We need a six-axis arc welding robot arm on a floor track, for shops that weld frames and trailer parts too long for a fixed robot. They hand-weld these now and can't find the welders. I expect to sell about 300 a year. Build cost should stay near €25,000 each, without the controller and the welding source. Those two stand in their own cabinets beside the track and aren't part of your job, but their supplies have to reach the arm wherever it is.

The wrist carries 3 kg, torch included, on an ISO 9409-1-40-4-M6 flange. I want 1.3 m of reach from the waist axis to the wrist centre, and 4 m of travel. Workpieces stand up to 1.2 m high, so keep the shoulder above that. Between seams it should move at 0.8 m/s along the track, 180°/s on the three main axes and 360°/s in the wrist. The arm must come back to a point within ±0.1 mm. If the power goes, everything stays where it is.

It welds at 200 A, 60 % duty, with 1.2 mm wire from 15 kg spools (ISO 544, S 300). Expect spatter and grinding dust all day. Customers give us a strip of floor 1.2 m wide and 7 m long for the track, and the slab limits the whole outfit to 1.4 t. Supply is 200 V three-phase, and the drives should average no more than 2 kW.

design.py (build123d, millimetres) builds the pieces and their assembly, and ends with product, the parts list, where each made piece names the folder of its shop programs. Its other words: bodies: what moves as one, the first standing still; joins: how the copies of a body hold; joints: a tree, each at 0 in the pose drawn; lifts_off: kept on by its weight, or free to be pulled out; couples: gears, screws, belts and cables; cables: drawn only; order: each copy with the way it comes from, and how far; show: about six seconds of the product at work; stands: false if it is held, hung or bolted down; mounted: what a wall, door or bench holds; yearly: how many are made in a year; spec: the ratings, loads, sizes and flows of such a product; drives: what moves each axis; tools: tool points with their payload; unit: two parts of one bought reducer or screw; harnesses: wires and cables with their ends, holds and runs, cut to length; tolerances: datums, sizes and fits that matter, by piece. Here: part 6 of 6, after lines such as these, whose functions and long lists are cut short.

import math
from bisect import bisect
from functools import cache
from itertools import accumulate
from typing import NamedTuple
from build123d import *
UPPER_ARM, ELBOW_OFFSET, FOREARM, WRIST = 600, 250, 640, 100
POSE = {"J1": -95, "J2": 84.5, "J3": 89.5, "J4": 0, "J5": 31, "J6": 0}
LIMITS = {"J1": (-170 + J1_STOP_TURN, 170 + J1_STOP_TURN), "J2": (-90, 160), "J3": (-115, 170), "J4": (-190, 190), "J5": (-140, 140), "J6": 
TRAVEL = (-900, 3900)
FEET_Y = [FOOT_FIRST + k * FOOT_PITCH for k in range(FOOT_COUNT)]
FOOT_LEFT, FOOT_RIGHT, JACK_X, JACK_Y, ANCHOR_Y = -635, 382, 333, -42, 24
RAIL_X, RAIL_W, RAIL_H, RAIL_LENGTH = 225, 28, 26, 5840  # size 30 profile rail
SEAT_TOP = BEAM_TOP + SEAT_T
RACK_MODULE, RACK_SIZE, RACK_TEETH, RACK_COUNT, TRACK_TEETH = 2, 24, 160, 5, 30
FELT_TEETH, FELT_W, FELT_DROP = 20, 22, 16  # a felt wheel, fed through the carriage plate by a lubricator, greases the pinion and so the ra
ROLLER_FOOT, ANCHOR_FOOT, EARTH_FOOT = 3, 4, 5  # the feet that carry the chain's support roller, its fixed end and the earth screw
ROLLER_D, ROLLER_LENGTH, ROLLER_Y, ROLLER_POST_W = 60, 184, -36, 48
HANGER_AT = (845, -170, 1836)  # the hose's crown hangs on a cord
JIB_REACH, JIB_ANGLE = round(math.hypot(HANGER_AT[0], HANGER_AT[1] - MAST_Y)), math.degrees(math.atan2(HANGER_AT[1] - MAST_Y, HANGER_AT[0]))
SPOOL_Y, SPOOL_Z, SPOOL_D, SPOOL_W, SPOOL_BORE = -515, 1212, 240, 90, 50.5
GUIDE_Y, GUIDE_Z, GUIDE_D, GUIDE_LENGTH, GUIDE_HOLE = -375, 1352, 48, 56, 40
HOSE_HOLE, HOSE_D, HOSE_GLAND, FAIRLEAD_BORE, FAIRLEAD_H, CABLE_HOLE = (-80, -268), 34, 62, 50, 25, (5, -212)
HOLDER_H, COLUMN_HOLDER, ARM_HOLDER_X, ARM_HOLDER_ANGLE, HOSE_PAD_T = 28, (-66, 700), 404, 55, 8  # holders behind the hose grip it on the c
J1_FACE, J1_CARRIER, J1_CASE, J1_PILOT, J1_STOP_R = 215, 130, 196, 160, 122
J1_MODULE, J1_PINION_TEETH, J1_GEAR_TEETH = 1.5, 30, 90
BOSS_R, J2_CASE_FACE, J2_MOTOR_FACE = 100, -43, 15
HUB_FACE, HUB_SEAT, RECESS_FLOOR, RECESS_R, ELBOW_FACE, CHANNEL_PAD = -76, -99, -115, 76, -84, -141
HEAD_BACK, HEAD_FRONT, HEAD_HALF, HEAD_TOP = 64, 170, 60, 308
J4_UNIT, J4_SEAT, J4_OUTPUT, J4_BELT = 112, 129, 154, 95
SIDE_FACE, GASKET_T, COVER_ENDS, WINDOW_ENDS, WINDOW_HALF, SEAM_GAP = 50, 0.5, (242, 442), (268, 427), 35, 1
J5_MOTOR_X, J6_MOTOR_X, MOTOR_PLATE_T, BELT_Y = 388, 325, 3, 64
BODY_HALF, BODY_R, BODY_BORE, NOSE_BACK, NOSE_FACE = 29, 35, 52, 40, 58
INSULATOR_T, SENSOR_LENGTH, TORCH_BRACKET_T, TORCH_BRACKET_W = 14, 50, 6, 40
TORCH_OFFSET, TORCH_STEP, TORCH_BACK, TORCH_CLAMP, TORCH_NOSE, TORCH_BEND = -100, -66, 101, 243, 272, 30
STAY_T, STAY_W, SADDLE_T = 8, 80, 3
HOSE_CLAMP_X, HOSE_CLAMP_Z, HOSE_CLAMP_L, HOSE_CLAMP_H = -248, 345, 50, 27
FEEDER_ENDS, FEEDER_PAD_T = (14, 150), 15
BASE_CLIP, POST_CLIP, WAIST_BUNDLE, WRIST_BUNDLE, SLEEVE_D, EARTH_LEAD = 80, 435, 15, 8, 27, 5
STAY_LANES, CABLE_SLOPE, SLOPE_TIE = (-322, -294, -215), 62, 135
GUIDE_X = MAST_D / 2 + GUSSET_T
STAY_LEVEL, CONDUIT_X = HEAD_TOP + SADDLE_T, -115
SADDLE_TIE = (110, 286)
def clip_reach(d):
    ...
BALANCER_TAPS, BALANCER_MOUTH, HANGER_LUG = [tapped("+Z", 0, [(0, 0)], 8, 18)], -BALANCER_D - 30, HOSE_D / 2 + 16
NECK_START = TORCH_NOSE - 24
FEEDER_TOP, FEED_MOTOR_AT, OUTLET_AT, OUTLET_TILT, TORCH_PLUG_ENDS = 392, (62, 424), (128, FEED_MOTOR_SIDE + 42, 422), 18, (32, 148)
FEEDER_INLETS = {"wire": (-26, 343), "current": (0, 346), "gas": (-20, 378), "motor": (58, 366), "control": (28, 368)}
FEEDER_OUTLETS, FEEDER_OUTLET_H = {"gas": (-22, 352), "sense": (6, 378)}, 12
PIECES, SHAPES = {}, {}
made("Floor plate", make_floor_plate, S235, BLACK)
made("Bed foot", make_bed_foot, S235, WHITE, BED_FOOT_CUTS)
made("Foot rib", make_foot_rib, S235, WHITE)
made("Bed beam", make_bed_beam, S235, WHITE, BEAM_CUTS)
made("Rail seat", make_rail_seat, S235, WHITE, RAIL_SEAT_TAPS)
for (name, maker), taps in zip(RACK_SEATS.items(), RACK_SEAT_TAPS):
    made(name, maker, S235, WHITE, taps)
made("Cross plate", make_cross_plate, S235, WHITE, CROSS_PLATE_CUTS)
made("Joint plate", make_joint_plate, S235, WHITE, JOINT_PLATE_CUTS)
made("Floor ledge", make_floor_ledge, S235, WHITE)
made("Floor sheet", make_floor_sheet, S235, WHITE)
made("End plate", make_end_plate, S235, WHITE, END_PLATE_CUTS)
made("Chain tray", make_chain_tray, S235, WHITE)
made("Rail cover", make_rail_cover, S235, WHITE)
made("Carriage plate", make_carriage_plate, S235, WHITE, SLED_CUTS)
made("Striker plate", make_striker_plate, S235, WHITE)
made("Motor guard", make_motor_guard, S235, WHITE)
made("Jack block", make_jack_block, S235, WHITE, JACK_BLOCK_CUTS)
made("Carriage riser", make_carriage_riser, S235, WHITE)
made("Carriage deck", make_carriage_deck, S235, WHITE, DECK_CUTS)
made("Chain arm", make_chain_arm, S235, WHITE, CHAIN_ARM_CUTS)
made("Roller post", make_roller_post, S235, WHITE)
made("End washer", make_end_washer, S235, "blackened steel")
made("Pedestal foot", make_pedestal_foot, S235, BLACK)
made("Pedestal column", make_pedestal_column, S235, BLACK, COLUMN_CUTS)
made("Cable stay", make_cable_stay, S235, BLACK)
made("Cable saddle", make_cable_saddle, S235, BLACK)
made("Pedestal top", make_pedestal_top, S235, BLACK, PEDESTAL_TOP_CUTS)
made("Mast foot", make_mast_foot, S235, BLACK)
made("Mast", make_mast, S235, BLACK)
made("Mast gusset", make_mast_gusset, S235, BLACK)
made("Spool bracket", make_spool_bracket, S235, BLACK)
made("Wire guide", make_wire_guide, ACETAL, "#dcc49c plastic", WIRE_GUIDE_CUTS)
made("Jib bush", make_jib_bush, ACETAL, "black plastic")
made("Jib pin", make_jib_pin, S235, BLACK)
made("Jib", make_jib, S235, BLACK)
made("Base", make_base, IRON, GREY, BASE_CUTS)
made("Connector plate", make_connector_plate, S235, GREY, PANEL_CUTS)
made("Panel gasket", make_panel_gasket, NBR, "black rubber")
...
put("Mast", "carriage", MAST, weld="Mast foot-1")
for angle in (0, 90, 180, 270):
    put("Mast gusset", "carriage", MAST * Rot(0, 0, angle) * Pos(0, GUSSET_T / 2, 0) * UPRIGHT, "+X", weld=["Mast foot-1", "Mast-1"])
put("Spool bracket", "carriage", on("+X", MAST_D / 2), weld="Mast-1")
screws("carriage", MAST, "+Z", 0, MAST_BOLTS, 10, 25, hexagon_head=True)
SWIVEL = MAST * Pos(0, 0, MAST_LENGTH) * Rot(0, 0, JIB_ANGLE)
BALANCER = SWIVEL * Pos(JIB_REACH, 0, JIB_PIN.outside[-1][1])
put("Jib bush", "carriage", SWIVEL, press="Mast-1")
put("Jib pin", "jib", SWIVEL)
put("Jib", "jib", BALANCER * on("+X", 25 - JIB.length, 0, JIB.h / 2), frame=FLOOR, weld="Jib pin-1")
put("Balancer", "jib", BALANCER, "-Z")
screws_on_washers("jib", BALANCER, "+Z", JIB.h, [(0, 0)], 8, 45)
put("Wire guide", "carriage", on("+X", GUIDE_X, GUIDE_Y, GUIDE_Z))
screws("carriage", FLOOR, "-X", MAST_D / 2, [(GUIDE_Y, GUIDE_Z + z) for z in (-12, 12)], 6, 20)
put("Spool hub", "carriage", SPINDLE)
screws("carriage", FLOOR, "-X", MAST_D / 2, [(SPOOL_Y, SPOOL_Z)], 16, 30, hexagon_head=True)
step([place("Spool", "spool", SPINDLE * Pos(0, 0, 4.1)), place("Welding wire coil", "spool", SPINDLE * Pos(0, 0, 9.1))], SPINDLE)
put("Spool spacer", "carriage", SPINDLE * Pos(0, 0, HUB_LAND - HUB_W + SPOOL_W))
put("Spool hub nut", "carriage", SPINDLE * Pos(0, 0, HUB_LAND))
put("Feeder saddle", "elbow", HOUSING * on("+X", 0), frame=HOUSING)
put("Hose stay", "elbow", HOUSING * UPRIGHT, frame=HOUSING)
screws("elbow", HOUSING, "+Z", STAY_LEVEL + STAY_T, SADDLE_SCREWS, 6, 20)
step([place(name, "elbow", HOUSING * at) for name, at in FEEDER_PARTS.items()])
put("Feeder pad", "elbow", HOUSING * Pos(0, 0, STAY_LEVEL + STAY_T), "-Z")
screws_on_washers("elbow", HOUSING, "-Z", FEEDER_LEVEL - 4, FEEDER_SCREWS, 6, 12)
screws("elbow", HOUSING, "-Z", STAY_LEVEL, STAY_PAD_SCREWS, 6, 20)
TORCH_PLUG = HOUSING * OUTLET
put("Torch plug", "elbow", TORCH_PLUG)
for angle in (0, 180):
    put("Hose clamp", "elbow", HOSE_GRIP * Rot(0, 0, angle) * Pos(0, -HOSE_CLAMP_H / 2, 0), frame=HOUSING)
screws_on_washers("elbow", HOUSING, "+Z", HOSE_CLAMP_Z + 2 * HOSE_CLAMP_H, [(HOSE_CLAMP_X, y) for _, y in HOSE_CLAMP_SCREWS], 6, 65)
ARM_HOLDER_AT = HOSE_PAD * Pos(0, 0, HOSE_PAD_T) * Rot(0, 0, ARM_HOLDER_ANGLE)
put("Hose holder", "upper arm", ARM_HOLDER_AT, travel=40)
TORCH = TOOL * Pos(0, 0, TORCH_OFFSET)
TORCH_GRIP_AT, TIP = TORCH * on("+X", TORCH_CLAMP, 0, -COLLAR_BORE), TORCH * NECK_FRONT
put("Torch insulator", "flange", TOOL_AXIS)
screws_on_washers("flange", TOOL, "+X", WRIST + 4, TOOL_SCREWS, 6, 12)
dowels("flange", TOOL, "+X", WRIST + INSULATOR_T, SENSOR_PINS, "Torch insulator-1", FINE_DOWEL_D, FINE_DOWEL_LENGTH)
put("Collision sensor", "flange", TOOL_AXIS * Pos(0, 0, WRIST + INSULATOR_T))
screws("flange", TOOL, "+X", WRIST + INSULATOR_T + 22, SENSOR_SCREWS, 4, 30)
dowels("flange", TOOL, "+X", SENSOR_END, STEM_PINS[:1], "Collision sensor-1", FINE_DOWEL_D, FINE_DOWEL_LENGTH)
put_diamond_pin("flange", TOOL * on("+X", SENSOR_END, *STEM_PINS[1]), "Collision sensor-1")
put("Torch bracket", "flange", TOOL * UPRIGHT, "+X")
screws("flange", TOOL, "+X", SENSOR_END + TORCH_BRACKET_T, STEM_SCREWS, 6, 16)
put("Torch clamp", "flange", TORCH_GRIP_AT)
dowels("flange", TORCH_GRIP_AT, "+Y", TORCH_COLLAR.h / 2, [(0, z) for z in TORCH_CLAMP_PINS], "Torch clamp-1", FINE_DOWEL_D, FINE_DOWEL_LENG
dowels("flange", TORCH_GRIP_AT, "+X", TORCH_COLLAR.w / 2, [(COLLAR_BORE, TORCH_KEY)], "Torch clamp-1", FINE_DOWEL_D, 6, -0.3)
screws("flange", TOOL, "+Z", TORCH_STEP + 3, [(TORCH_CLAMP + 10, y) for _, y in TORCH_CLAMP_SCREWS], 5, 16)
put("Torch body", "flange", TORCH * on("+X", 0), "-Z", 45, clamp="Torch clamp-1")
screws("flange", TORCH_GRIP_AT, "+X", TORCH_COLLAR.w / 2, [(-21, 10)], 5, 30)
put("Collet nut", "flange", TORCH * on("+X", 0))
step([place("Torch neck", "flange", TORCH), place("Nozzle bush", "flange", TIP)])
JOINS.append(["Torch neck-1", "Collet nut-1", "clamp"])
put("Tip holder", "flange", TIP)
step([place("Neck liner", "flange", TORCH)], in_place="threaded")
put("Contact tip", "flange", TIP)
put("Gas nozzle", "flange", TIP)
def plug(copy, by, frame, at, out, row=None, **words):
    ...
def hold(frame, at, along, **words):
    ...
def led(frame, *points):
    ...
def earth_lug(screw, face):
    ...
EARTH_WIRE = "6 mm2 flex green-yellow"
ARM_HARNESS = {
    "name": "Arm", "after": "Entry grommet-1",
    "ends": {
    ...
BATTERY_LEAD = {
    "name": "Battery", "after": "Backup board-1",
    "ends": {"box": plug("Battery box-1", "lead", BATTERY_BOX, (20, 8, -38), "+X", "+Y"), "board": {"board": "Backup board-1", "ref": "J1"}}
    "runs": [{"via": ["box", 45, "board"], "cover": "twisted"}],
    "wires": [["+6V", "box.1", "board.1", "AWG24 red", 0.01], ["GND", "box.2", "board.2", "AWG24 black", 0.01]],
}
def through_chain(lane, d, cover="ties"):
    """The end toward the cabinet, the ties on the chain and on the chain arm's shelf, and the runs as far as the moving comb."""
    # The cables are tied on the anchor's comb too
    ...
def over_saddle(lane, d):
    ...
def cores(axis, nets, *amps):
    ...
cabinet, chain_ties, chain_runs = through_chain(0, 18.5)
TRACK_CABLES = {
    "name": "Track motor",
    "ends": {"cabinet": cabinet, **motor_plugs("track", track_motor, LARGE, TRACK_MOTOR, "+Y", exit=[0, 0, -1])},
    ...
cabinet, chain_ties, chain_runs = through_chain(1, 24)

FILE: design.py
ROBOT_CABLE = {
    "name": "Controller", "after": "@earth screw 3",
    "ends": {"cabinet": cabinet, "base": plug("Base connector-1", "heavy-duty", CONNECTOR, (0, 0, 26), "+Z", "+X", exit=[0, 0, -1], after="Battery cover-1"),
             "earth": earth_lug(*base_earth), "pedestal": earth_lug(*pedestal_earth)},
    "holds": {**chain_ties, **over_saddle(1, 24), "riser": hold(CABLE_STAY_AT["riser"], (0, STAY_LANES[2], 12), "-X", tie="Cable stay-2"),
              "lower fork": hold(CABLE_STAY_AT["riser"], (-35, STAY_LANES[2], 12), "-X"), "fork": hold(BASE, (*CABLE_HOLE, 5), "+Z")},
    "runs": [*chain_runs,
             {"via": ["comb", 230, [-458, -550, 465], "shelf", 625, [-272, -535, 462], [-248, -440, 468], [-228, -335, 518], [-182, -294, 646], [-112, -292, 733], "crown",
                      187, [22, STAY_LANES[1], 723], "slope", 775, [104, -288, 510], [72, -276, 410], [-5, -262, 400], [-42, -248, 490], [-28, -228, 620], "riser",
                      35, "lower fork", 76, "fork"], "cover": "ties"},
             ["fork", 128, "base"], ["fork", 175, *led(BASE, (30, -216, 40), (80, -200, 55)), "earth"], ["lower fork", 125, "pedestal"]],
    "wires": [["PE", "cabinet.PE", "earth.1", EARTH_WIRE], ["PE", "cabinet.PE2", "pedestal.1", EARTH_WIRE]],
    # Its cores and screens run pin to pin and are not listed
    "cables": [{"kind": "robot connection cable, chain grade, grey", "d": 18, "from": "cabinet", "to": "base", "amps": 9}],
}
HOSE_SLEEVE = f"sleeve {HOSE_D - 1}"
cabinet, chain_ties, chain_runs = through_chain(2, HOSE_D, HOSE_SLEEVE)
INLETS = {name: (0, *at) for name, at in FEEDER_INLETS.items()}
FEED_MOTOR_CORES = (("M+", "red"), ("M-", "black"), ("VALVE", "brown"), ("RETURN", "blue"))
FEED_SIGNAL_CORES, SHOCK_CORES = (("A", "yellow"), ("B", "green"), ("ARC", "grey"), ("5V", "pink"), ("0V", "blue")), (("24V", "brown"), ("SHOCK", "blue"))
HOSE_RISE = [[-285, -490, 470], [-278, -380, 474], [-255, -240, 520], [-190, -165, 625], [-125, -153, 692]]
HOSE_LOOP = [[40, -160, 665], [80, -168, 485], [20, -182, 330], [-88, -196, 415], [-110, -232, 720], [*HOSE_HOLE, 897], [-40, -278, 972], [165, -285, 1060], [335, -275, 1120], [465, -257, 1250]]
HOSE_ARCH = [[655, -230, 1590], [745, -170, 1765], [850, -130, 1865], [952, -112, 1855], [1051, -100, 1795]]
HOSE_LENGTHS = (1970, 882)
WELDING_SUPPLY = {
    "name": "Welding supply",
    "ends": {"cabinet": cabinet, **{name: plug("Wire feeder-1", by, HOUSING, INLETS[name], "-X")
                                    for name, by in (("current", "screw"), ("gas", "fitting"), ("motor", "M17 4"))},
             "control": plug("Wire feeder-1", "M17 6", HOUSING, INLETS["control"], "-X", exit=toward(HOUSING, "+Z")),
             "shock": plug("Torch plug-1", "M8 3", TORCH_PLUG, (17.5, 0, TORCH_PLUG_ENDS[1] - 60), "+X")},
    "holds": {**chain_ties, "column": hold(COLUMN_HOLDER_AT, (0, 0, HOLDER_H), "+X", by="Hose holder-1"), "arm": hold(ARM_HOLDER_AT, (0, 0, HOLDER_H), "+X", by="Hose holder-2"),
              "clamp": hold(HOUSING, (HOSE_CLAMP_X, 0, HOSE_CLAMP_Z + HOSE_CLAMP_H), (1, 0, 0.2), by="Hose clamp-1"), "fork": hold(HOUSING, (-175, 0, 380), "+X"),
              "saddle": hold(HOUSING, (SADDLE_TIE[0], -HEAD_HALF - 2 - SADDLE_T - 2.5, SADDLE_TIE[1]), "+X", tie="Feeder saddle-1")},
    "runs": [*chain_runs,
             {"via": ["comb", 166, [-425, -526, 472], "shelf", 620, *HOSE_RISE, "column", HOSE_LENGTHS[0], *HOSE_LOOP, "arm", HOSE_LENGTHS[1], *HOSE_ARCH, "clamp", 74, "fork"], "cover": HOSE_SLEEVE},
             ["fork", 180, "current"], ["fork", 180, "gas"], ["fork", 145, "motor"],
             ["fork", 235, *led(HOUSING, (-128, 6, 400), (-105, 14, 448), (-66, 22, 468), (-34, 27, 445)), "control"],
             ["fork", 325, *led(HOUSING, (-110, -36, 360), (-55, -50, 322), (-5, -56, 290), (46, -64, 282)), "saddle", 222, *led(HOUSING, (160, -66, 296), (195, -42, 332), (222, -10, 356)), "shock"]],
    "wires": [["WELD", "cabinet.WELD", "current.1", "50 mm2 flex silicone torsion robot wire black", 155]],
    "cables": [{"kind": "torsion robot gas hose orange", "d": 12, "from": "cabinet", "to": "gas"},
               {"kind": "4x1.5 torsion robot cable black", "d": 8, "from": "cabinet", "to": "motor", "cores": cores("FEED", FEED_MOTOR_CORES, 3.3, 3.3, 0.2, 0.2)},
               {"kind": "5x0.5 torsion robot cable black", "d": 8, "from": "cabinet", "to": "control", "cores": cores("FEED", FEED_SIGNAL_CORES, *[0.05] * 5)},
               {"kind": "2x0.34 torsion robot cable black", "d": 5, "from": "cabinet", "to": "shock", "cores": cores("FEED", SHOCK_CORES, 0.01, 0.01)}],
}
# Gas and the arc voltage's sense lead leave the torch plug as tails of their own.
TORCH_TAILS = {
    "name": "Torch tails",
    "ends": {"plug": plug("Torch plug-1", "mould", TORCH_PLUG, (17.5, 0, TORCH_PLUG_ENDS[1] - 11), "+X"),
             **{name: plug("Wire feeder-1", by, HOUSING, (FEEDER_ENDS[1] + FEEDER_OUTLET_H, *FEEDER_OUTLETS[name]), "+X") for name, by in (("gas", "fitting"), ("sense", "bullet"))}},
    "runs": [["plug", 185, *led(HOUSING, (275, -4, 400), (235, -18, 356)), "gas"], ["plug", 165, *led(HOUSING, (282, 16, 410), (245, 16, 372)), "sense"]],
    "wires": [["FEED_ARC", "plug.1", "sense.1", "1.5 mm2 flex silicone black", 0.01]],
    "cables": [{"kind": "PU hose 6x4 black", "d": 6, "from": "plug", "to": "gas"}],
}
TORCH_LOOP = [[1268, -85, 1130], [1290, -60, 1020], [1288, -25, 905], [1243, 5, 835], [1163, 25, 805], [1074, 32, 802], [999, 15, 810], [955, -40, 805]]
TORCH_CABLE = {
    "name": "Torch",
    "ends": {"plug": plug("Torch plug-1", "mould", TORCH_PLUG, (0, 0, TORCH_PLUG_ENDS[1]), "+Z"), "torch": plug("Torch body-1", "mould", TORCH, (TORCH_BACK, 0, 0), "-X")},
    "runs": [{"via": ["plug", 800, *TORCH_LOOP, "torch"], "cover": "sleeve 24"}],
    "wires": [*(["WELD", f"plug.{k}", f"torch.{k}", "10 mm2 flex silicone torsion robot wire black", 26] for k in range(1, 7)),
              ["FEED_24V", "plug.7", "torch.7", "AWG22 PTFE torsion robot wire brown", 0.01], ["FEED_SHOCK", "plug.8", "torch.8", "AWG22 PTFE torsion robot wire blue", 0.01]],
    "cables": [{"kind": "torsion robot gas hose with wire liner", "d": 9, "from": "plug", "to": "torch"}],
}
SENSOR_LEAD = {
    "name": "Collision sensor",
    "ends": {"sensor": plug("Collision sensor-1", "M8 3", TOOL_AXIS, (10, -35, WRIST + INSULATOR_T + 18), "+X"), "torch": plug("Torch body-1", "mould", TORCH, (TORCH_BACK + 14, 17.5, 0), "+Y")},
    "runs": [["torch", 120, *led(TORCH, (122, 68, 32)), "sensor"]],
    "cables": [{"kind": "2x0.25 robot cable black", "d": 3.5, "from": "torch", "to": "sensor", "cores": [["FEED_24V", "1", "1", "brown", 0.01], ["FEED_SHOCK", "2", "3", "blue", 0.01]]}],
}
BED_EARTH_LEAD = {
    "name": "Bed earth", "after": "Earth clip-1",
    "ends": {"cabinet": {"by": "open", "at": [FOOT_LEFT - 100, FEET_Y[EARTH_FOOT] - 50, 4], "out": [1, 0, 0]}, "bed": earth_lug(*bed_earth)},
    "holds": {"clip": hold(BED_CLIP_AT, (clip_reach(EARTH_LEAD), 0, EARTH_LEAD / 2 + 2), "-Y", by="Earth clip-1")},
    "runs": [["cabinet", 145, "clip", 33, "bed"]],
    "wires": [["PE", "cabinet.PE", "bed.1", EARTH_WIRE]],
}
HARNESSES = [ARM_HARNESS, BATTERY_LEAD, BED_EARTH_LEAD, TRACK_CABLES, ROBOT_CABLE, WELDING_SUPPLY, TORCH_TAILS, TORCH_CABLE, SENSOR_LEAD]
GUIDE_MOUTH = [GUIDE_X + GUIDE_HOLE, GUIDE_Y - GUIDE_D / 2 - 14, GUIDE_Z]
HANGER, HANGER_R = Pos(HANGER_AT) * Rot(0, 0, JIB_ANGLE), HOSE_D / 2 + 5
HANGER_LOOP = [((0, -2, HANGER_LUG), (0, -1, -0.8)), ((0, -HANGER_R, 0), "-Z"), ((0, 0, -HANGER_R), "+Y"), ((0, HANGER_R, 0), "+Z"), ((0, 2, HANGER_LUG), (0, -1, 0.8))]
CABLES = [
    {"d": 8, "finish": "#e8c820 plastic", "through": [["elbow", point(HANGER, *at), toward(HANGER, way)] for at, way in HANGER_LOOP]},
    {"d": 2.5, "finish": "steel", "through": [["jib", point(BALANCER, 0, 0, BALANCER_MOUTH), [0, 0, -1]], ["elbow", point(HANGER, 0, 0, HANGER_LUG), [0, 0, -1]]]},
    {"d": 1.2, "finish": "copper", "through": [["carriage", [GUIDE_MOUTH[0], SPOOL_Y - 20, SPOOL_Z + SPOOL_D / 2 - 7], [0, 1, 0.2]], ["carriage", GUIDE_MOUTH, [0, 1, 0]]]},
    {"d": 10, "finish": "#1878d0 plastic", "through": [
        ["carriage", GUIDE_MOUTH, [0, 1, 0]], ["carriage", [GUIDE_MOUTH[0], GUIDE_Y + GUIDE_D / 2, GUIDE_Z], [0, 1, 0]], ["carriage", [80, -295, 1260], [0.15, 0, -1]],
        ["carriage", [198, -335, 1168], [1, -0.1, 0]], ["upper arm", [459, -338, 1277], [1, 0.1, 0.75]], ["upper arm", [668, -260, 1498], [1, 0.5, 0.95]],
        ["upper arm", [889, -150, 1590], [1, 0.35, 0]], ["elbow", point(HOUSING, CONDUIT_X, -18, STAY_LEVEL), toward(HOUSING, (0.45, -0.2, 1))],
        ["elbow", point(HOUSING, *INLETS["wire"]), toward(HOUSING, "+X")]]},
]

def copies(name):
    maker, *sizes = SHAPES[name]
    shape = maker(*sizes)
    return [at * shape for at in PLACES[name]]


if __name__ == "__main__":
    assembly = Compound(children=[
        *copies("Floor plate"),  # Floor plate
        *copies("Levelling shim"),  # Levelling shim
        *copies("Bed beam"),  # Bed beam
        *copies("Bed foot"),  # Bed foot
        *copies("Foot rib"),  # Foot rib
        *copies("Cross plate"),  # Cross plate
        *copies("Joint plate"),  # Joint plate
        *copies("Rail seat"),  # Rail seat
        *copies("Floor ledge"),  # Floor ledge
        *copies("Near rack seat"),  # Near rack seat
        *copies("End plate"),  # End plate
        *copies("Dowel 8x24"),  # Dowel 8x24
        *copies("Middle rack seat"),  # Middle rack seat
        *copies("Chain tray"),  # Chain tray
        *copies("Bolt M12x55, thread lock"),  # Bolt M12x55, thread lock
        *copies("Lock nut"),  # Lock nut
        *copies("Far rack seat"),  # Far rack seat
        *copies("Floor sheet"),  # Floor sheet
        *copies("Cap screw M6x12 with washer, thread lock"),  # Cap screw M6x12 with washer, thread lock
        *copies("Floor anchor"),  # Floor anchor
        *copies("Washer M16"),  # Washer M16
        *copies("Anchor nut"),  # Anchor nut
        *copies("Bolt M12x40"),  # Bolt M12x40
        *copies("Contact washer"),  # Contact washer
        *copies("Cap screw M6x12"),  # Cap screw M6x12
        *copies("Spring washer"),  # Spring washer
        *copies("Earth clip"),  # Earth clip
        *copies("Cap screw M4x8, thread lock"),  # Cap screw M4x8, thread lock
        *copies("Rail"),  # Rail
        *copies("Rail block"),  # Rail block
        *copies("Cap screw M8x30, thread lock"),  # Cap screw M8x30, thread lock
        *copies("Rail cap"),  # Rail cap
        *copies("Block O-ring"),  # Block O-ring
        *copies("Rack"),  # Rack
        *copies("Cap screw M6x35, thread lock"),  # Cap screw M6x35, thread lock
        *copies("Track buffer"),  # Track buffer
        *copies("Carriage plate"),  # Carriage plate
        *copies("Motor guard"),  # Motor guard
        *copies("Striker plate"),  # Striker plate
        *copies("Jack block"),  # Jack block
        *copies("Carriage riser"),  # Carriage riser
        *copies("Carriage deck"),  # Carriage deck
        *copies("Track gearbox"),  # Track gearbox
        *copies("Gearbox adapter"),  # Gearbox adapter
        *copies("Gearbox output"),  # Gearbox output
        *copies("Gearbox input"),  # Gearbox input
        *copies("Cap screw M8x30 with washer, thread lock"),  # Cap screw M8x30 with washer, thread lock
        *copies("Jack nut"),  # Jack nut
        *copies("Cap screw M6x30, thread lock"),  # Cap screw M6x30, thread lock
        *copies("Track pinion"),  # Track pinion
        *copies("End washer"),  # End washer
        *copies("Cap screw M5x16, thread lock"),  # Cap screw M5x16, thread lock
        *copies("Felt wheel axle"),  # Felt wheel axle
        *copies("Felt wheel"),  # Felt wheel
        *copies("Screw plug"),  # Screw plug
        *copies("Lubricator"),  # Lubricator
        *copies("Grease pipe"),  # Grease pipe
        *copies("Large motor stator"),  # Large motor stator
        *copies("Large motor rotor"),  # Large motor rotor
        *copies("Large motor brake"),  # Large motor brake
        *copies("Large motor encoder"),  # Large motor encoder
        *copies("Cap screw M8x25, thread lock"),  # Cap screw M8x25, thread lock
        *copies("Rail cover"),  # Rail cover
        *copies("Chain arm"),  # Chain arm
        *copies("Chain anchor"),  # Chain anchor
        *copies("Cap screw M6x12, thread lock"),  # Cap screw M6x12, thread lock
        *copies("Energy chain"),  # Energy chain
        *copies("Roller post"),  # Roller post
        *copies("Cap screw M6x16, thread lock"),  # Cap screw M6x16, thread lock
        *copies("Roller axle"),  # Roller axle
        *copies("Support roller"),  # Support roller
        *copies("Cap screw M8x16, thread lock"),  # Cap screw M8x16, thread lock
        *copies("Pedestal foot"),  # Pedestal foot
        *copies("Pedestal column"),  # Pedestal column
        *copies("Pedestal top"),  # Pedestal top
        *copies("Cable stay"),  # Cable stay
        *copies("Cable saddle"),  # Cable saddle
        *copies("Bolt M16x40, thread lock"),  # Bolt M16x40, thread lock
        *copies("Hose fairlead"),  # Hose fairlead
        *copies("Hose holder"),  # Hose holder
        *copies("Base"),  # Base
        *copies("Cable tube"),  # Cable tube
        *copies("Cap screw M4x12, thread lock"),  # Cap screw M4x12, thread lock
        *copies("J1 reducer carrier"),  # J1 reducer carrier
        *copies("J1 reducer case"),  # J1 reducer case
        *copies("J1 centre gear"),  # J1 centre gear
        *copies("Cap screw M10x40, thread lock"),  # Cap screw M10x40, thread lock
        *copies("Stop post"),  # Stop post
        *copies("Stop post sleeve"),  # Stop post sleeve
        *copies("Drain plug"),  # Drain plug
        *copies("J1 O-ring"),  # J1 O-ring
        *copies("Turret"),  # Turret
        *copies("Tube seal"),  # Tube seal
        *copies("Dowel 16x45"),  # Dowel 16x45
        *copies("Cap screw M8x55, thread lock"),  # Cap screw M8x55, thread lock
        *copies("Medium motor stator"),  # Medium motor stator
        *copies("Medium motor rotor"),  # Medium motor rotor
        *copies("Medium motor brake"),  # Medium motor brake
        *copies("Medium motor encoder"),  # Medium motor encoder
        *copies("Medium motor O-ring"),  # Medium motor O-ring
        *copies("J1 pinion"),  # J1 pinion
        *copies("Cap screw M6x20, thread lock"),  # Cap screw M6x20, thread lock
        *copies("Grease nipple"),  # Grease nipple
        *copies("Eye bolt"),  # Eye bolt
        *copies("Shoulder stop"),  # Shoulder stop
        *copies("Shoulder stop sleeve"),  # Shoulder stop sleeve
        *copies("J2 reducer case"),  # J2 reducer case
        *copies("J2 reducer carrier"),  # J2 reducer carrier
        *copies("J2 O-ring"),  # J2 O-ring
        *copies("Cap screw M8x40, thread lock"),  # Cap screw M8x40, thread lock
        *copies("Large motor O-ring"),  # Large motor O-ring
        *copies("J2 input gear"),  # J2 input gear
        *copies("Cap screw M5x30, thread lock"),  # Cap screw M5x30, thread lock
        *copies("Upper arm"),  # Upper arm
        *copies("Dowel 20x60"),  # Dowel 20x60
        *copies("Core plug"),  # Core plug
        *copies("J3 reducer case"),  # J3 reducer case
        *copies("J3 reducer carrier"),  # J3 reducer carrier
        *copies("J3 O-ring"),  # J3 O-ring
        *copies("Elbow housing"),  # Elbow housing
        *copies("Elbow stop"),  # Elbow stop
        *copies("Elbow stop sleeve"),  # Elbow stop sleeve
        *copies("Port plug"),  # Port plug
        *copies("Cap screw M4x6, thread lock"),  # Cap screw M4x6, thread lock
        *copies("J3 input gear"),  # J3 input gear
        *copies("J4 reducer case"),  # J4 reducer case
        *copies("J4 reducer output"),  # J4 reducer output
        *copies("J4 wave generator"),  # J4 wave generator
        *copies("J4 input pulley"),  # J4 input pulley
        *copies("Short set screw, thread lock"),  # Short set screw, thread lock
        *copies("Cap screw M4x25, thread lock"),  # Cap screw M4x25, thread lock
        *copies("Bearing shim"),  # Bearing shim
        *copies("J4 flange"),  # J4 flange
        *copies("Bearing 9008 outer ring"),  # Bearing 9008 outer ring
        *copies("Bearing 9008 inner ring"),  # Bearing 9008 inner ring
        *copies("Diamond pin"),  # Diamond pin
        *copies("Cap screw M4x16, thread lock"),  # Cap screw M4x16, thread lock
        *copies("Presser ring"),  # Presser ring
        *copies("J4 sleeve"),  # J4 sleeve
        *copies("Forearm"),  # Forearm
        *copies("Cap screw M4x18, thread lock"),  # Cap screw M4x18, thread lock
        *copies("Small motor stator"),  # Small motor stator
        *copies("Small motor rotor"),  # Small motor rotor
        *copies("Small motor brake"),  # Small motor brake
        *copies("Small motor encoder"),  # Small motor encoder
        *copies("J4 bracket"),  # J4 bracket
        *copies("J4 motor pulley"),  # J4 motor pulley
        *copies("Set screw, thread lock"),  # Set screw, thread lock
        *copies("J4 belt"),  # J4 belt
        *copies("Wrist housing"),  # Wrist housing
        *copies("Wrist reducer case"),  # Wrist reducer case
        *copies("Wrist flexspline"),  # Wrist flexspline
        *copies("Wrist wave generator"),  # Wrist wave generator
        *copies("J5 shaft"),  # J5 shaft
        *copies("Bearing 688 outer ring"),  # Bearing 688 outer ring
        *copies("Bearing 688 inner ring"),  # Bearing 688 inner ring
        *copies("J5 spacer"),  # J5 spacer
        *copies("Bearing 686 outer ring"),  # Bearing 686 outer ring
        *copies("Bearing 686 inner ring"),  # Bearing 686 inner ring
        *copies("Cap screw M3x8 with washer, thread lock"),  # Cap screw M3x8 with washer, thread lock
        *copies("J5 bearing cap"),  # J5 bearing cap
        *copies("Wrist pulley"),  # Wrist pulley
        *copies("Wrist body"),  # Wrist body
        *copies("Flexspline O-ring"),  # Flexspline O-ring
        *copies("Bonded washer"),  # Bonded washer
        *copies("J6 shaft"),  # J6 shaft
        *copies("Bearing spacer"),  # Bearing spacer
        *copies("Mitre gear"),  # Mitre gear
        *copies("Cross shaft"),  # Cross shaft
        *copies("Trunnion"),  # Trunnion
        *copies("Cross shaft seal"),  # Cross shaft seal
        *copies("Trunnion O-ring"),  # Trunnion O-ring
        *copies("Cap screw M3x12, thread lock"),  # Cap screw M3x12, thread lock
        *copies("Bearing 6810 outer ring"),  # Bearing 6810 outer ring
        *copies("Bearing 6810 inner ring"),  # Bearing 6810 inner ring
        *copies("Bearing retainer"),  # Bearing retainer
        *copies("Cap screw M3x8, thread lock"),  # Cap screw M3x8, thread lock
        *copies("Dowel 6x14"),  # Dowel 6x14
        *copies("Bearing disc"),  # Bearing disc
        *copies("Nose O-ring"),  # Nose O-ring
        *copies("J6 shaft seal"),  # J6 shaft seal
        *copies("Wide washer"),  # Wide washer
        *copies("Tool flange"),  # Tool flange
        *copies("Clip post"),  # Clip post
        *copies("Tube cap"),  # Tube cap
        *copies("Harness post"),  # Harness post
        *copies("Cap screw M4x10, thread lock"),  # Cap screw M4x10, thread lock
        *copies("Base bracket"),  # Base bracket
        *copies("Entry grommet"),  # Entry grommet
        *copies("Cable clip"),  # Cable clip
        *copies("Sleeve clip"),  # Sleeve clip
        *copies("Arm channel"),  # Arm channel
        *copies("Hose pad"),  # Hose pad
        *copies("Cap screw M6x10, thread lock"),  # Cap screw M6x10, thread lock
        *copies("Wrist clip"),  # Wrist clip
        *copies("Motor plate"),  # Motor plate
        *copies("Wrist motor stator"),  # Wrist motor stator
        *copies("Wrist motor rotor"),  # Wrist motor rotor
        *copies("Wrist motor brake"),  # Wrist motor brake
        *copies("Wrist motor encoder"),  # Wrist motor encoder
        *copies("J5 belt"),  # J5 belt
        *copies("J6 belt"),  # J6 belt
        *copies("Panel gasket"),  # Panel gasket
        *copies("Connector plate"),  # Connector plate
        *copies("Base connector"),  # Base connector
        *copies("Battery box"),  # Battery box
        *copies("Air port"),  # Air port
        *copies("Standoff"),  # Standoff
        *copies("Backup board"),  # Backup board
        *copies("Cap screw M3x6, thread lock"),  # Cap screw M3x6, thread lock
        *copies("Cell"),  # Cell
        *copies("Battery cover"),  # Battery cover
        *copies("Cap screw M4x8"),  # Cap screw M4x8
        *copies("Hood"),  # Hood
        *copies("Hood side"),  # Hood side
        *copies("Cap screw M5x10, thread lock"),  # Cap screw M5x10, thread lock
        *copies("Cap screw M5x8, thread lock"),  # Cap screw M5x8, thread lock
        *copies("Elbow gasket"),  # Elbow gasket
        *copies("Elbow lid"),  # Elbow lid
        *copies("Lid grommet"),  # Lid grommet
        *copies("Back gasket"),  # Back gasket
        *copies("Back lid"),  # Back lid
        *copies("Forearm gasket"),  # Forearm gasket
        *copies("Forearm cover"),  # Forearm cover
        *copies("Wrist gasket"),  # Wrist gasket
        *copies("Wrist cover"),  # Wrist cover
        *copies("Cap screw M4x30, thread lock"),  # Cap screw M4x30, thread lock
        *copies("Mast foot"),  # Mast foot
        *copies("Mast"),  # Mast
        *copies("Mast gusset"),  # Mast gusset
        *copies("Spool bracket"),  # Spool bracket
        *copies("Bolt M10x25, thread lock"),  # Bolt M10x25, thread lock
        *copies("Jib bush"),  # Jib bush
        *copies("Jib pin"),  # Jib pin
        *copies("Jib"),  # Jib
        *copies("Balancer"),  # Balancer
        *copies("Cap screw M8x45 with washer, thread lock"),  # Cap screw M8x45 with washer, thread lock
        *copies("Wire guide"),  # Wire guide
        *copies("Spool hub"),  # Spool hub
        *copies("Bolt M16x30, thread lock"),  # Bolt M16x30, thread lock
        *copies("Spool"),  # Spool
        *copies("Welding wire coil"),  # Welding wire coil
        *copies("Spool spacer"),  # Spool spacer
        *copies("Spool hub nut"),  # Spool hub nut
        *copies("Feeder saddle"),  # Feeder saddle
        *copies("Hose stay"),  # Hose stay
        *copies("Wire feeder"),  # Wire feeder
        *copies("Feed motor"),  # Feed motor
        *copies("Feed roll cover"),  # Feed roll cover
        *copies("Outlet nipple"),  # Outlet nipple
        *copies("Gas valve"),  # Gas valve
        *copies("Feeder pad"),  # Feeder pad
        *copies("Torch plug"),  # Torch plug
        *copies("Hose clamp"),  # Hose clamp
        *copies("Cap screw M6x65 with washer, thread lock"),  # Cap screw M6x65 with washer, thread lock
        *copies("Torch insulator"),  # Torch insulator
        *copies("Dowel 4x12"),  # Dowel 4x12
        *copies("Collision sensor"),  # Collision sensor
        *copies("Torch bracket"),  # Torch bracket
        *copies("Torch clamp"),  # Torch clamp
        *copies("Dowel 4x6"),  # Dowel 4x6
        *copies("Torch body"),  # Torch body
        *copies("Collet nut"),  # Collet nut
        *copies("Torch neck"),  # Torch neck
        *copies("Nozzle bush"),  # Nozzle bush
        *copies("Tip holder"),  # Tip holder
        *copies("Neck liner"),  # Neck liner
        *copies("Contact tip"),  # Contact tip
        *copies("Gas nozzle"),  # Gas nozzle
    ])


def hinge(name, parent, child, frame, way, at=(0, 0, 0)):
    joint = {"name": name, "type": "hinge", "on": parent, "moves": child, "at": point(frame, *at), "axis": toward(frame, way)}
    return joint | {"range": [limit - POSE[name] for limit in LIMITS[name]]} if name in LIMITS else joint


def drive(joint, motor, rated, peak, speed):
    return {"joint": joint, "by": motor, "rated": rated, "peak": peak, "speed": speed, "brake": True}


def reduction(follows, joint, ratio, *between):
    return {"follows": follows, "drive": joint, "ratio": ratio, "between": between, "unit": True}


product = {
    "name": "Six-axis arc welding robot arm on a floor track",
    "yearly": 300,
    "pieces": PIECES,
    "bodies": BODIES,
    "joins": JOINS,
    "joints": [
        {"name": "track", "type": "slide", "on": "bed", "moves": "carriage", "at": [RAIL_X, 0, SEAT_TOP + RAIL_H], "axis": [0, 1, 0], "range": TRAVEL},
        hinge("J1", "carriage", "turret", BASE, "+Z", (0, 0, J1_FACE + 35)),
        hinge("J2", "turret", "upper arm", ARM, "+Y", (0, J2_CASE_FACE - 12, 0)),
        hinge("J3", "upper arm", "elbow", HOUSING, "+Y", (0, ELBOW_FACE + 10, 0)),
        hinge("J4", "elbow", "forearm", FORE, "+X", (J4_SEAT, 0, 0)),
        hinge("J5", "forearm", "wrist", HAND, "+Y"),
        hinge("J6", "wrist", "flange", TOOL, "+X", (NOSE_FACE + 20, 0, 0)),
        hinge("track pinion", "carriage", "track pinion", DRIVE, "-Z"),
        hinge("track rotor", "carriage", "track rotor", TRACK_MOTOR, "-Z"),
        hinge("felt wheel", "carriage", "felt wheel", FELT, "-Z", (0, 0, FELT_DROP + FELT_W / 2)),
        hinge("J1 gear", "turret", "J1 gear", TURRET, "+Z", (0, 0, J1_FACE + 55)),
        hinge("J1 rotor", "turret", "J1 rotor", J1_MOTOR, "-Z"),
        hinge("J2 rotor", "turret", "J2 rotor", J2_MOTOR, "-Z"),
        hinge("J3 rotor", "elbow", "J3 rotor", J3_MOTOR, "-Z"),
        hinge("J4 input", "elbow", "J4 input", ROLL_AXIS, "+X", (J4_UNIT, 0, 0)),
        hinge("J4 rotor", "elbow", "J4 rotor", J4_MOTOR, "+Z"),
        hinge("J5 input", "forearm", "J5 input", BEND_IN, "+Z"),
        hinge("J5 rotor", "forearm", "J5 rotor", FORE, "+Y", (J5_MOTOR_X, -SIDE_FACE, 0)),
        hinge("J6 input", "wrist", "J6 input", HAND, "+X", (NOSE_BACK, 0, 0)),
        hinge("J6 cross shaft", "wrist", "J6 cross shaft", HAND, "+Y", (0, NOSE_BACK, 0)),
        hinge("J6 rotor", "forearm", "J6 rotor", FORE, "+Y", (J6_MOTOR_X, SIDE_FACE, 0)),
        hinge("spool", "carriage", "spool", SPINDLE, "+Z", (0, 0, SPOOL_W / 2)),
        hinge("support roller", "bed", "roller", ROLLER_AT, "+Z", (0, 0, ROLLER_LENGTH / 2)),
        hinge("jib", "carriage", "jib", SWIVEL, "+Z") | {"lifts_off": True},
    ],
    "couples": [
        {"follows": "track pinion", "drive": "track", "ratio": 360 / (math.pi * RACK_MODULE * TRACK_TEETH), "between": ["Track pinion-1", "Rack-1"], "unit": True},
        reduction("track rotor", "track pinion", 10, "Gearbox input-1", "Gearbox output-1"),
        {"follows": "felt wheel", "drive": "track pinion", "ratio": -TRACK_TEETH / FELT_TEETH, "between": ["Felt wheel-1", "Track pinion-1"]},
        reduction("J1 gear", "J1", -35, "J1 centre gear-1", "J1 reducer carrier-1"),
        {"follows": "J1 rotor", "drive": "J1 gear", "ratio": -J1_GEAR_TEETH / J1_PINION_TEETH, "between": ["J1 pinion-1", "J1 centre gear-1"]},
        reduction("J2 rotor", "J2", 121, "J2 input gear-1", "J2 reducer carrier-1"),
        reduction("J3 rotor", "J3", -108, "J3 input gear-1", "J3 reducer carrier-1"),
        reduction("J4 input", "J4", 50, "J4 wave generator-1", "J4 reducer output-1"),
        {"follows": "J4 rotor", "drive": "J4 input", "between": ["J4 motor pulley-1", "J4 input pulley-1"], "belt": "J4 belt-1"},
        reduction("J5 input", "J5", -50, "Wrist wave generator-1", "Wrist flexspline-1"),
        {"follows": "J5 rotor", "drive": "J5 input", "between": [wrist_pulleys["J5"], j5_driven], "belt": "J5 belt-1"},
        reduction("J6 input", "J6", -50, "Wrist wave generator-2", "Wrist flexspline-2"),
        {"follows": "J6 cross shaft", "drive": "J6 input", "ratio": -1, "between": ["Mitre gear-2", "Mitre gear-1"]},
        {"follows": "J6 rotor", "drive": "J6 cross shaft", "between": [wrist_pulleys["J6"], j6_driven], "belt": "J6 belt-1"},
    ],
    # motor torque x ratio x efficiency (0.85 planetary and rack, 0.8 cycloidal, 0.72 strain wave), within each reducer's rating
    "drives": [
        drive("track", track_motor, 1600, 4000, 900),
        drive("J1", j1_motor, 265, 700, 225),
        drive("J2", j2_motor, 550, 1400, 215),
        drive("J3", j3_motor, 245, 600, 225),
        drive("J4", j4_motor, 23, 56, 425),
        drive("J5", wrist_motors["J5"], 11.5, 33, 425),
        drive("J6", wrist_motors["J6"], 11, 30, 625) | {"with": "J5"},
    ],
    "tools": [{"on": "Tool flange-1", "at": point(TOOL, WRIST, 0, 0), "payload_kg": 3}],
    # Electrics. Controller, pendant and welding source stand in cabinets of their own; their cables end at the chain's fixed end.
    # Rails: 200 V three-phase, 10 A, through a breaker and two contactors in series to the seven-axis servo amplifier; 24 V, 5 A, for the brakes;
    #   5 V, 1 A, from the amplifier for the encoders; 6 V, under 1 mA, from four cells in the base, through the backup board, for their turn counters;
    #   from the welding source 14 to 34 V, 200 A at 60 % duty, and 24 V, 5 A, for feed motor, gas valve and collision sensor.
    # Motors J1 to J6: amplifier channels 1 to 6 (6, 9, 6, 1.6, 1 and 1 A, three times that for a second), harnesses Controller and Arm.
    # Track motor: channel 7 (9 A), harness Track motor, which also brings the backup voltage of its encoder.
    # Brakes: one 24 V output each (0.6 to 0.8 A), on two cores of the motor's lead. Encoders: one serial input each, on screened pairs.
    # Feed motor (3.3 A), its speed pulses and the gas valve (0.2 A): the welding source's feed control, harness Welding supply.
    # Welding current: Welding supply, feeder, Torch, neck, contact tip, and back by the work lead of the welding source.
    # Collision sensor: a break contact on the controller's hand-broken input, harnesses Collision sensor, Torch and Welding supply.
    # Earth: a core of each motor's lead, a wire each to the base's casting and the pedestal (harness Controller), and one to the bed (harness Bed earth).
    # The stop buttons on cabinet and pendant open both contactors and the brake supply, so the springs close all brakes. The arm has no fan.
    "harnesses": HARNESSES,
    "cables": CABLES,
    "order": ORDER,
    "show": [
        {"move": {"J1": 40, "J2": -45, "J3": -10, "J4": 35, "J5": 30, "J6": -50}, "seconds": 1.3},
        {"move": {"track": -150, "J1": -10, "J2": -6, "J3": -14, "J4": -25, "J5": 15, "J6": 40}, "seconds": 1.3},
        {"move": {"track": 200, "J1": -10, "J2": -6, "J3": -14, "J4": -25, "J5": 15, "J6": 40}, "seconds": 2, "steady": True},
        {"move": {"track": 200, "J1": 25, "J2": -40, "J3": 5, "J4": 0, "J5": -112, "J6": 0}, "seconds": 1.4},
        {"move": {"track": 0, "J1": 0, "J2": 0, "J3": 0, "J4": 0, "J5": 0, "J6": 0}, "seconds": 1.4},
    ],
    "tolerances": {"together": [["Torch bracket", "Torch clamp"], ["Pedestal foot", "Carriage deck"]]},
    "stands": False,
    "mounted": [copy for copy in BODIES["bed"] if copy.startswith(("Floor plate", "Floor anchor"))],
    "spec": {"grams": 1220000, "volts": 200, "watts": 2000,
             "flows": [{"of": "shielding gas (argon and CO2)", "bar": 0.1, "in": point(TORCH, NECK_START + 3, 3.5, 0), "out": point(TIP, 6, 0, 60), "bore": 2}]},
}
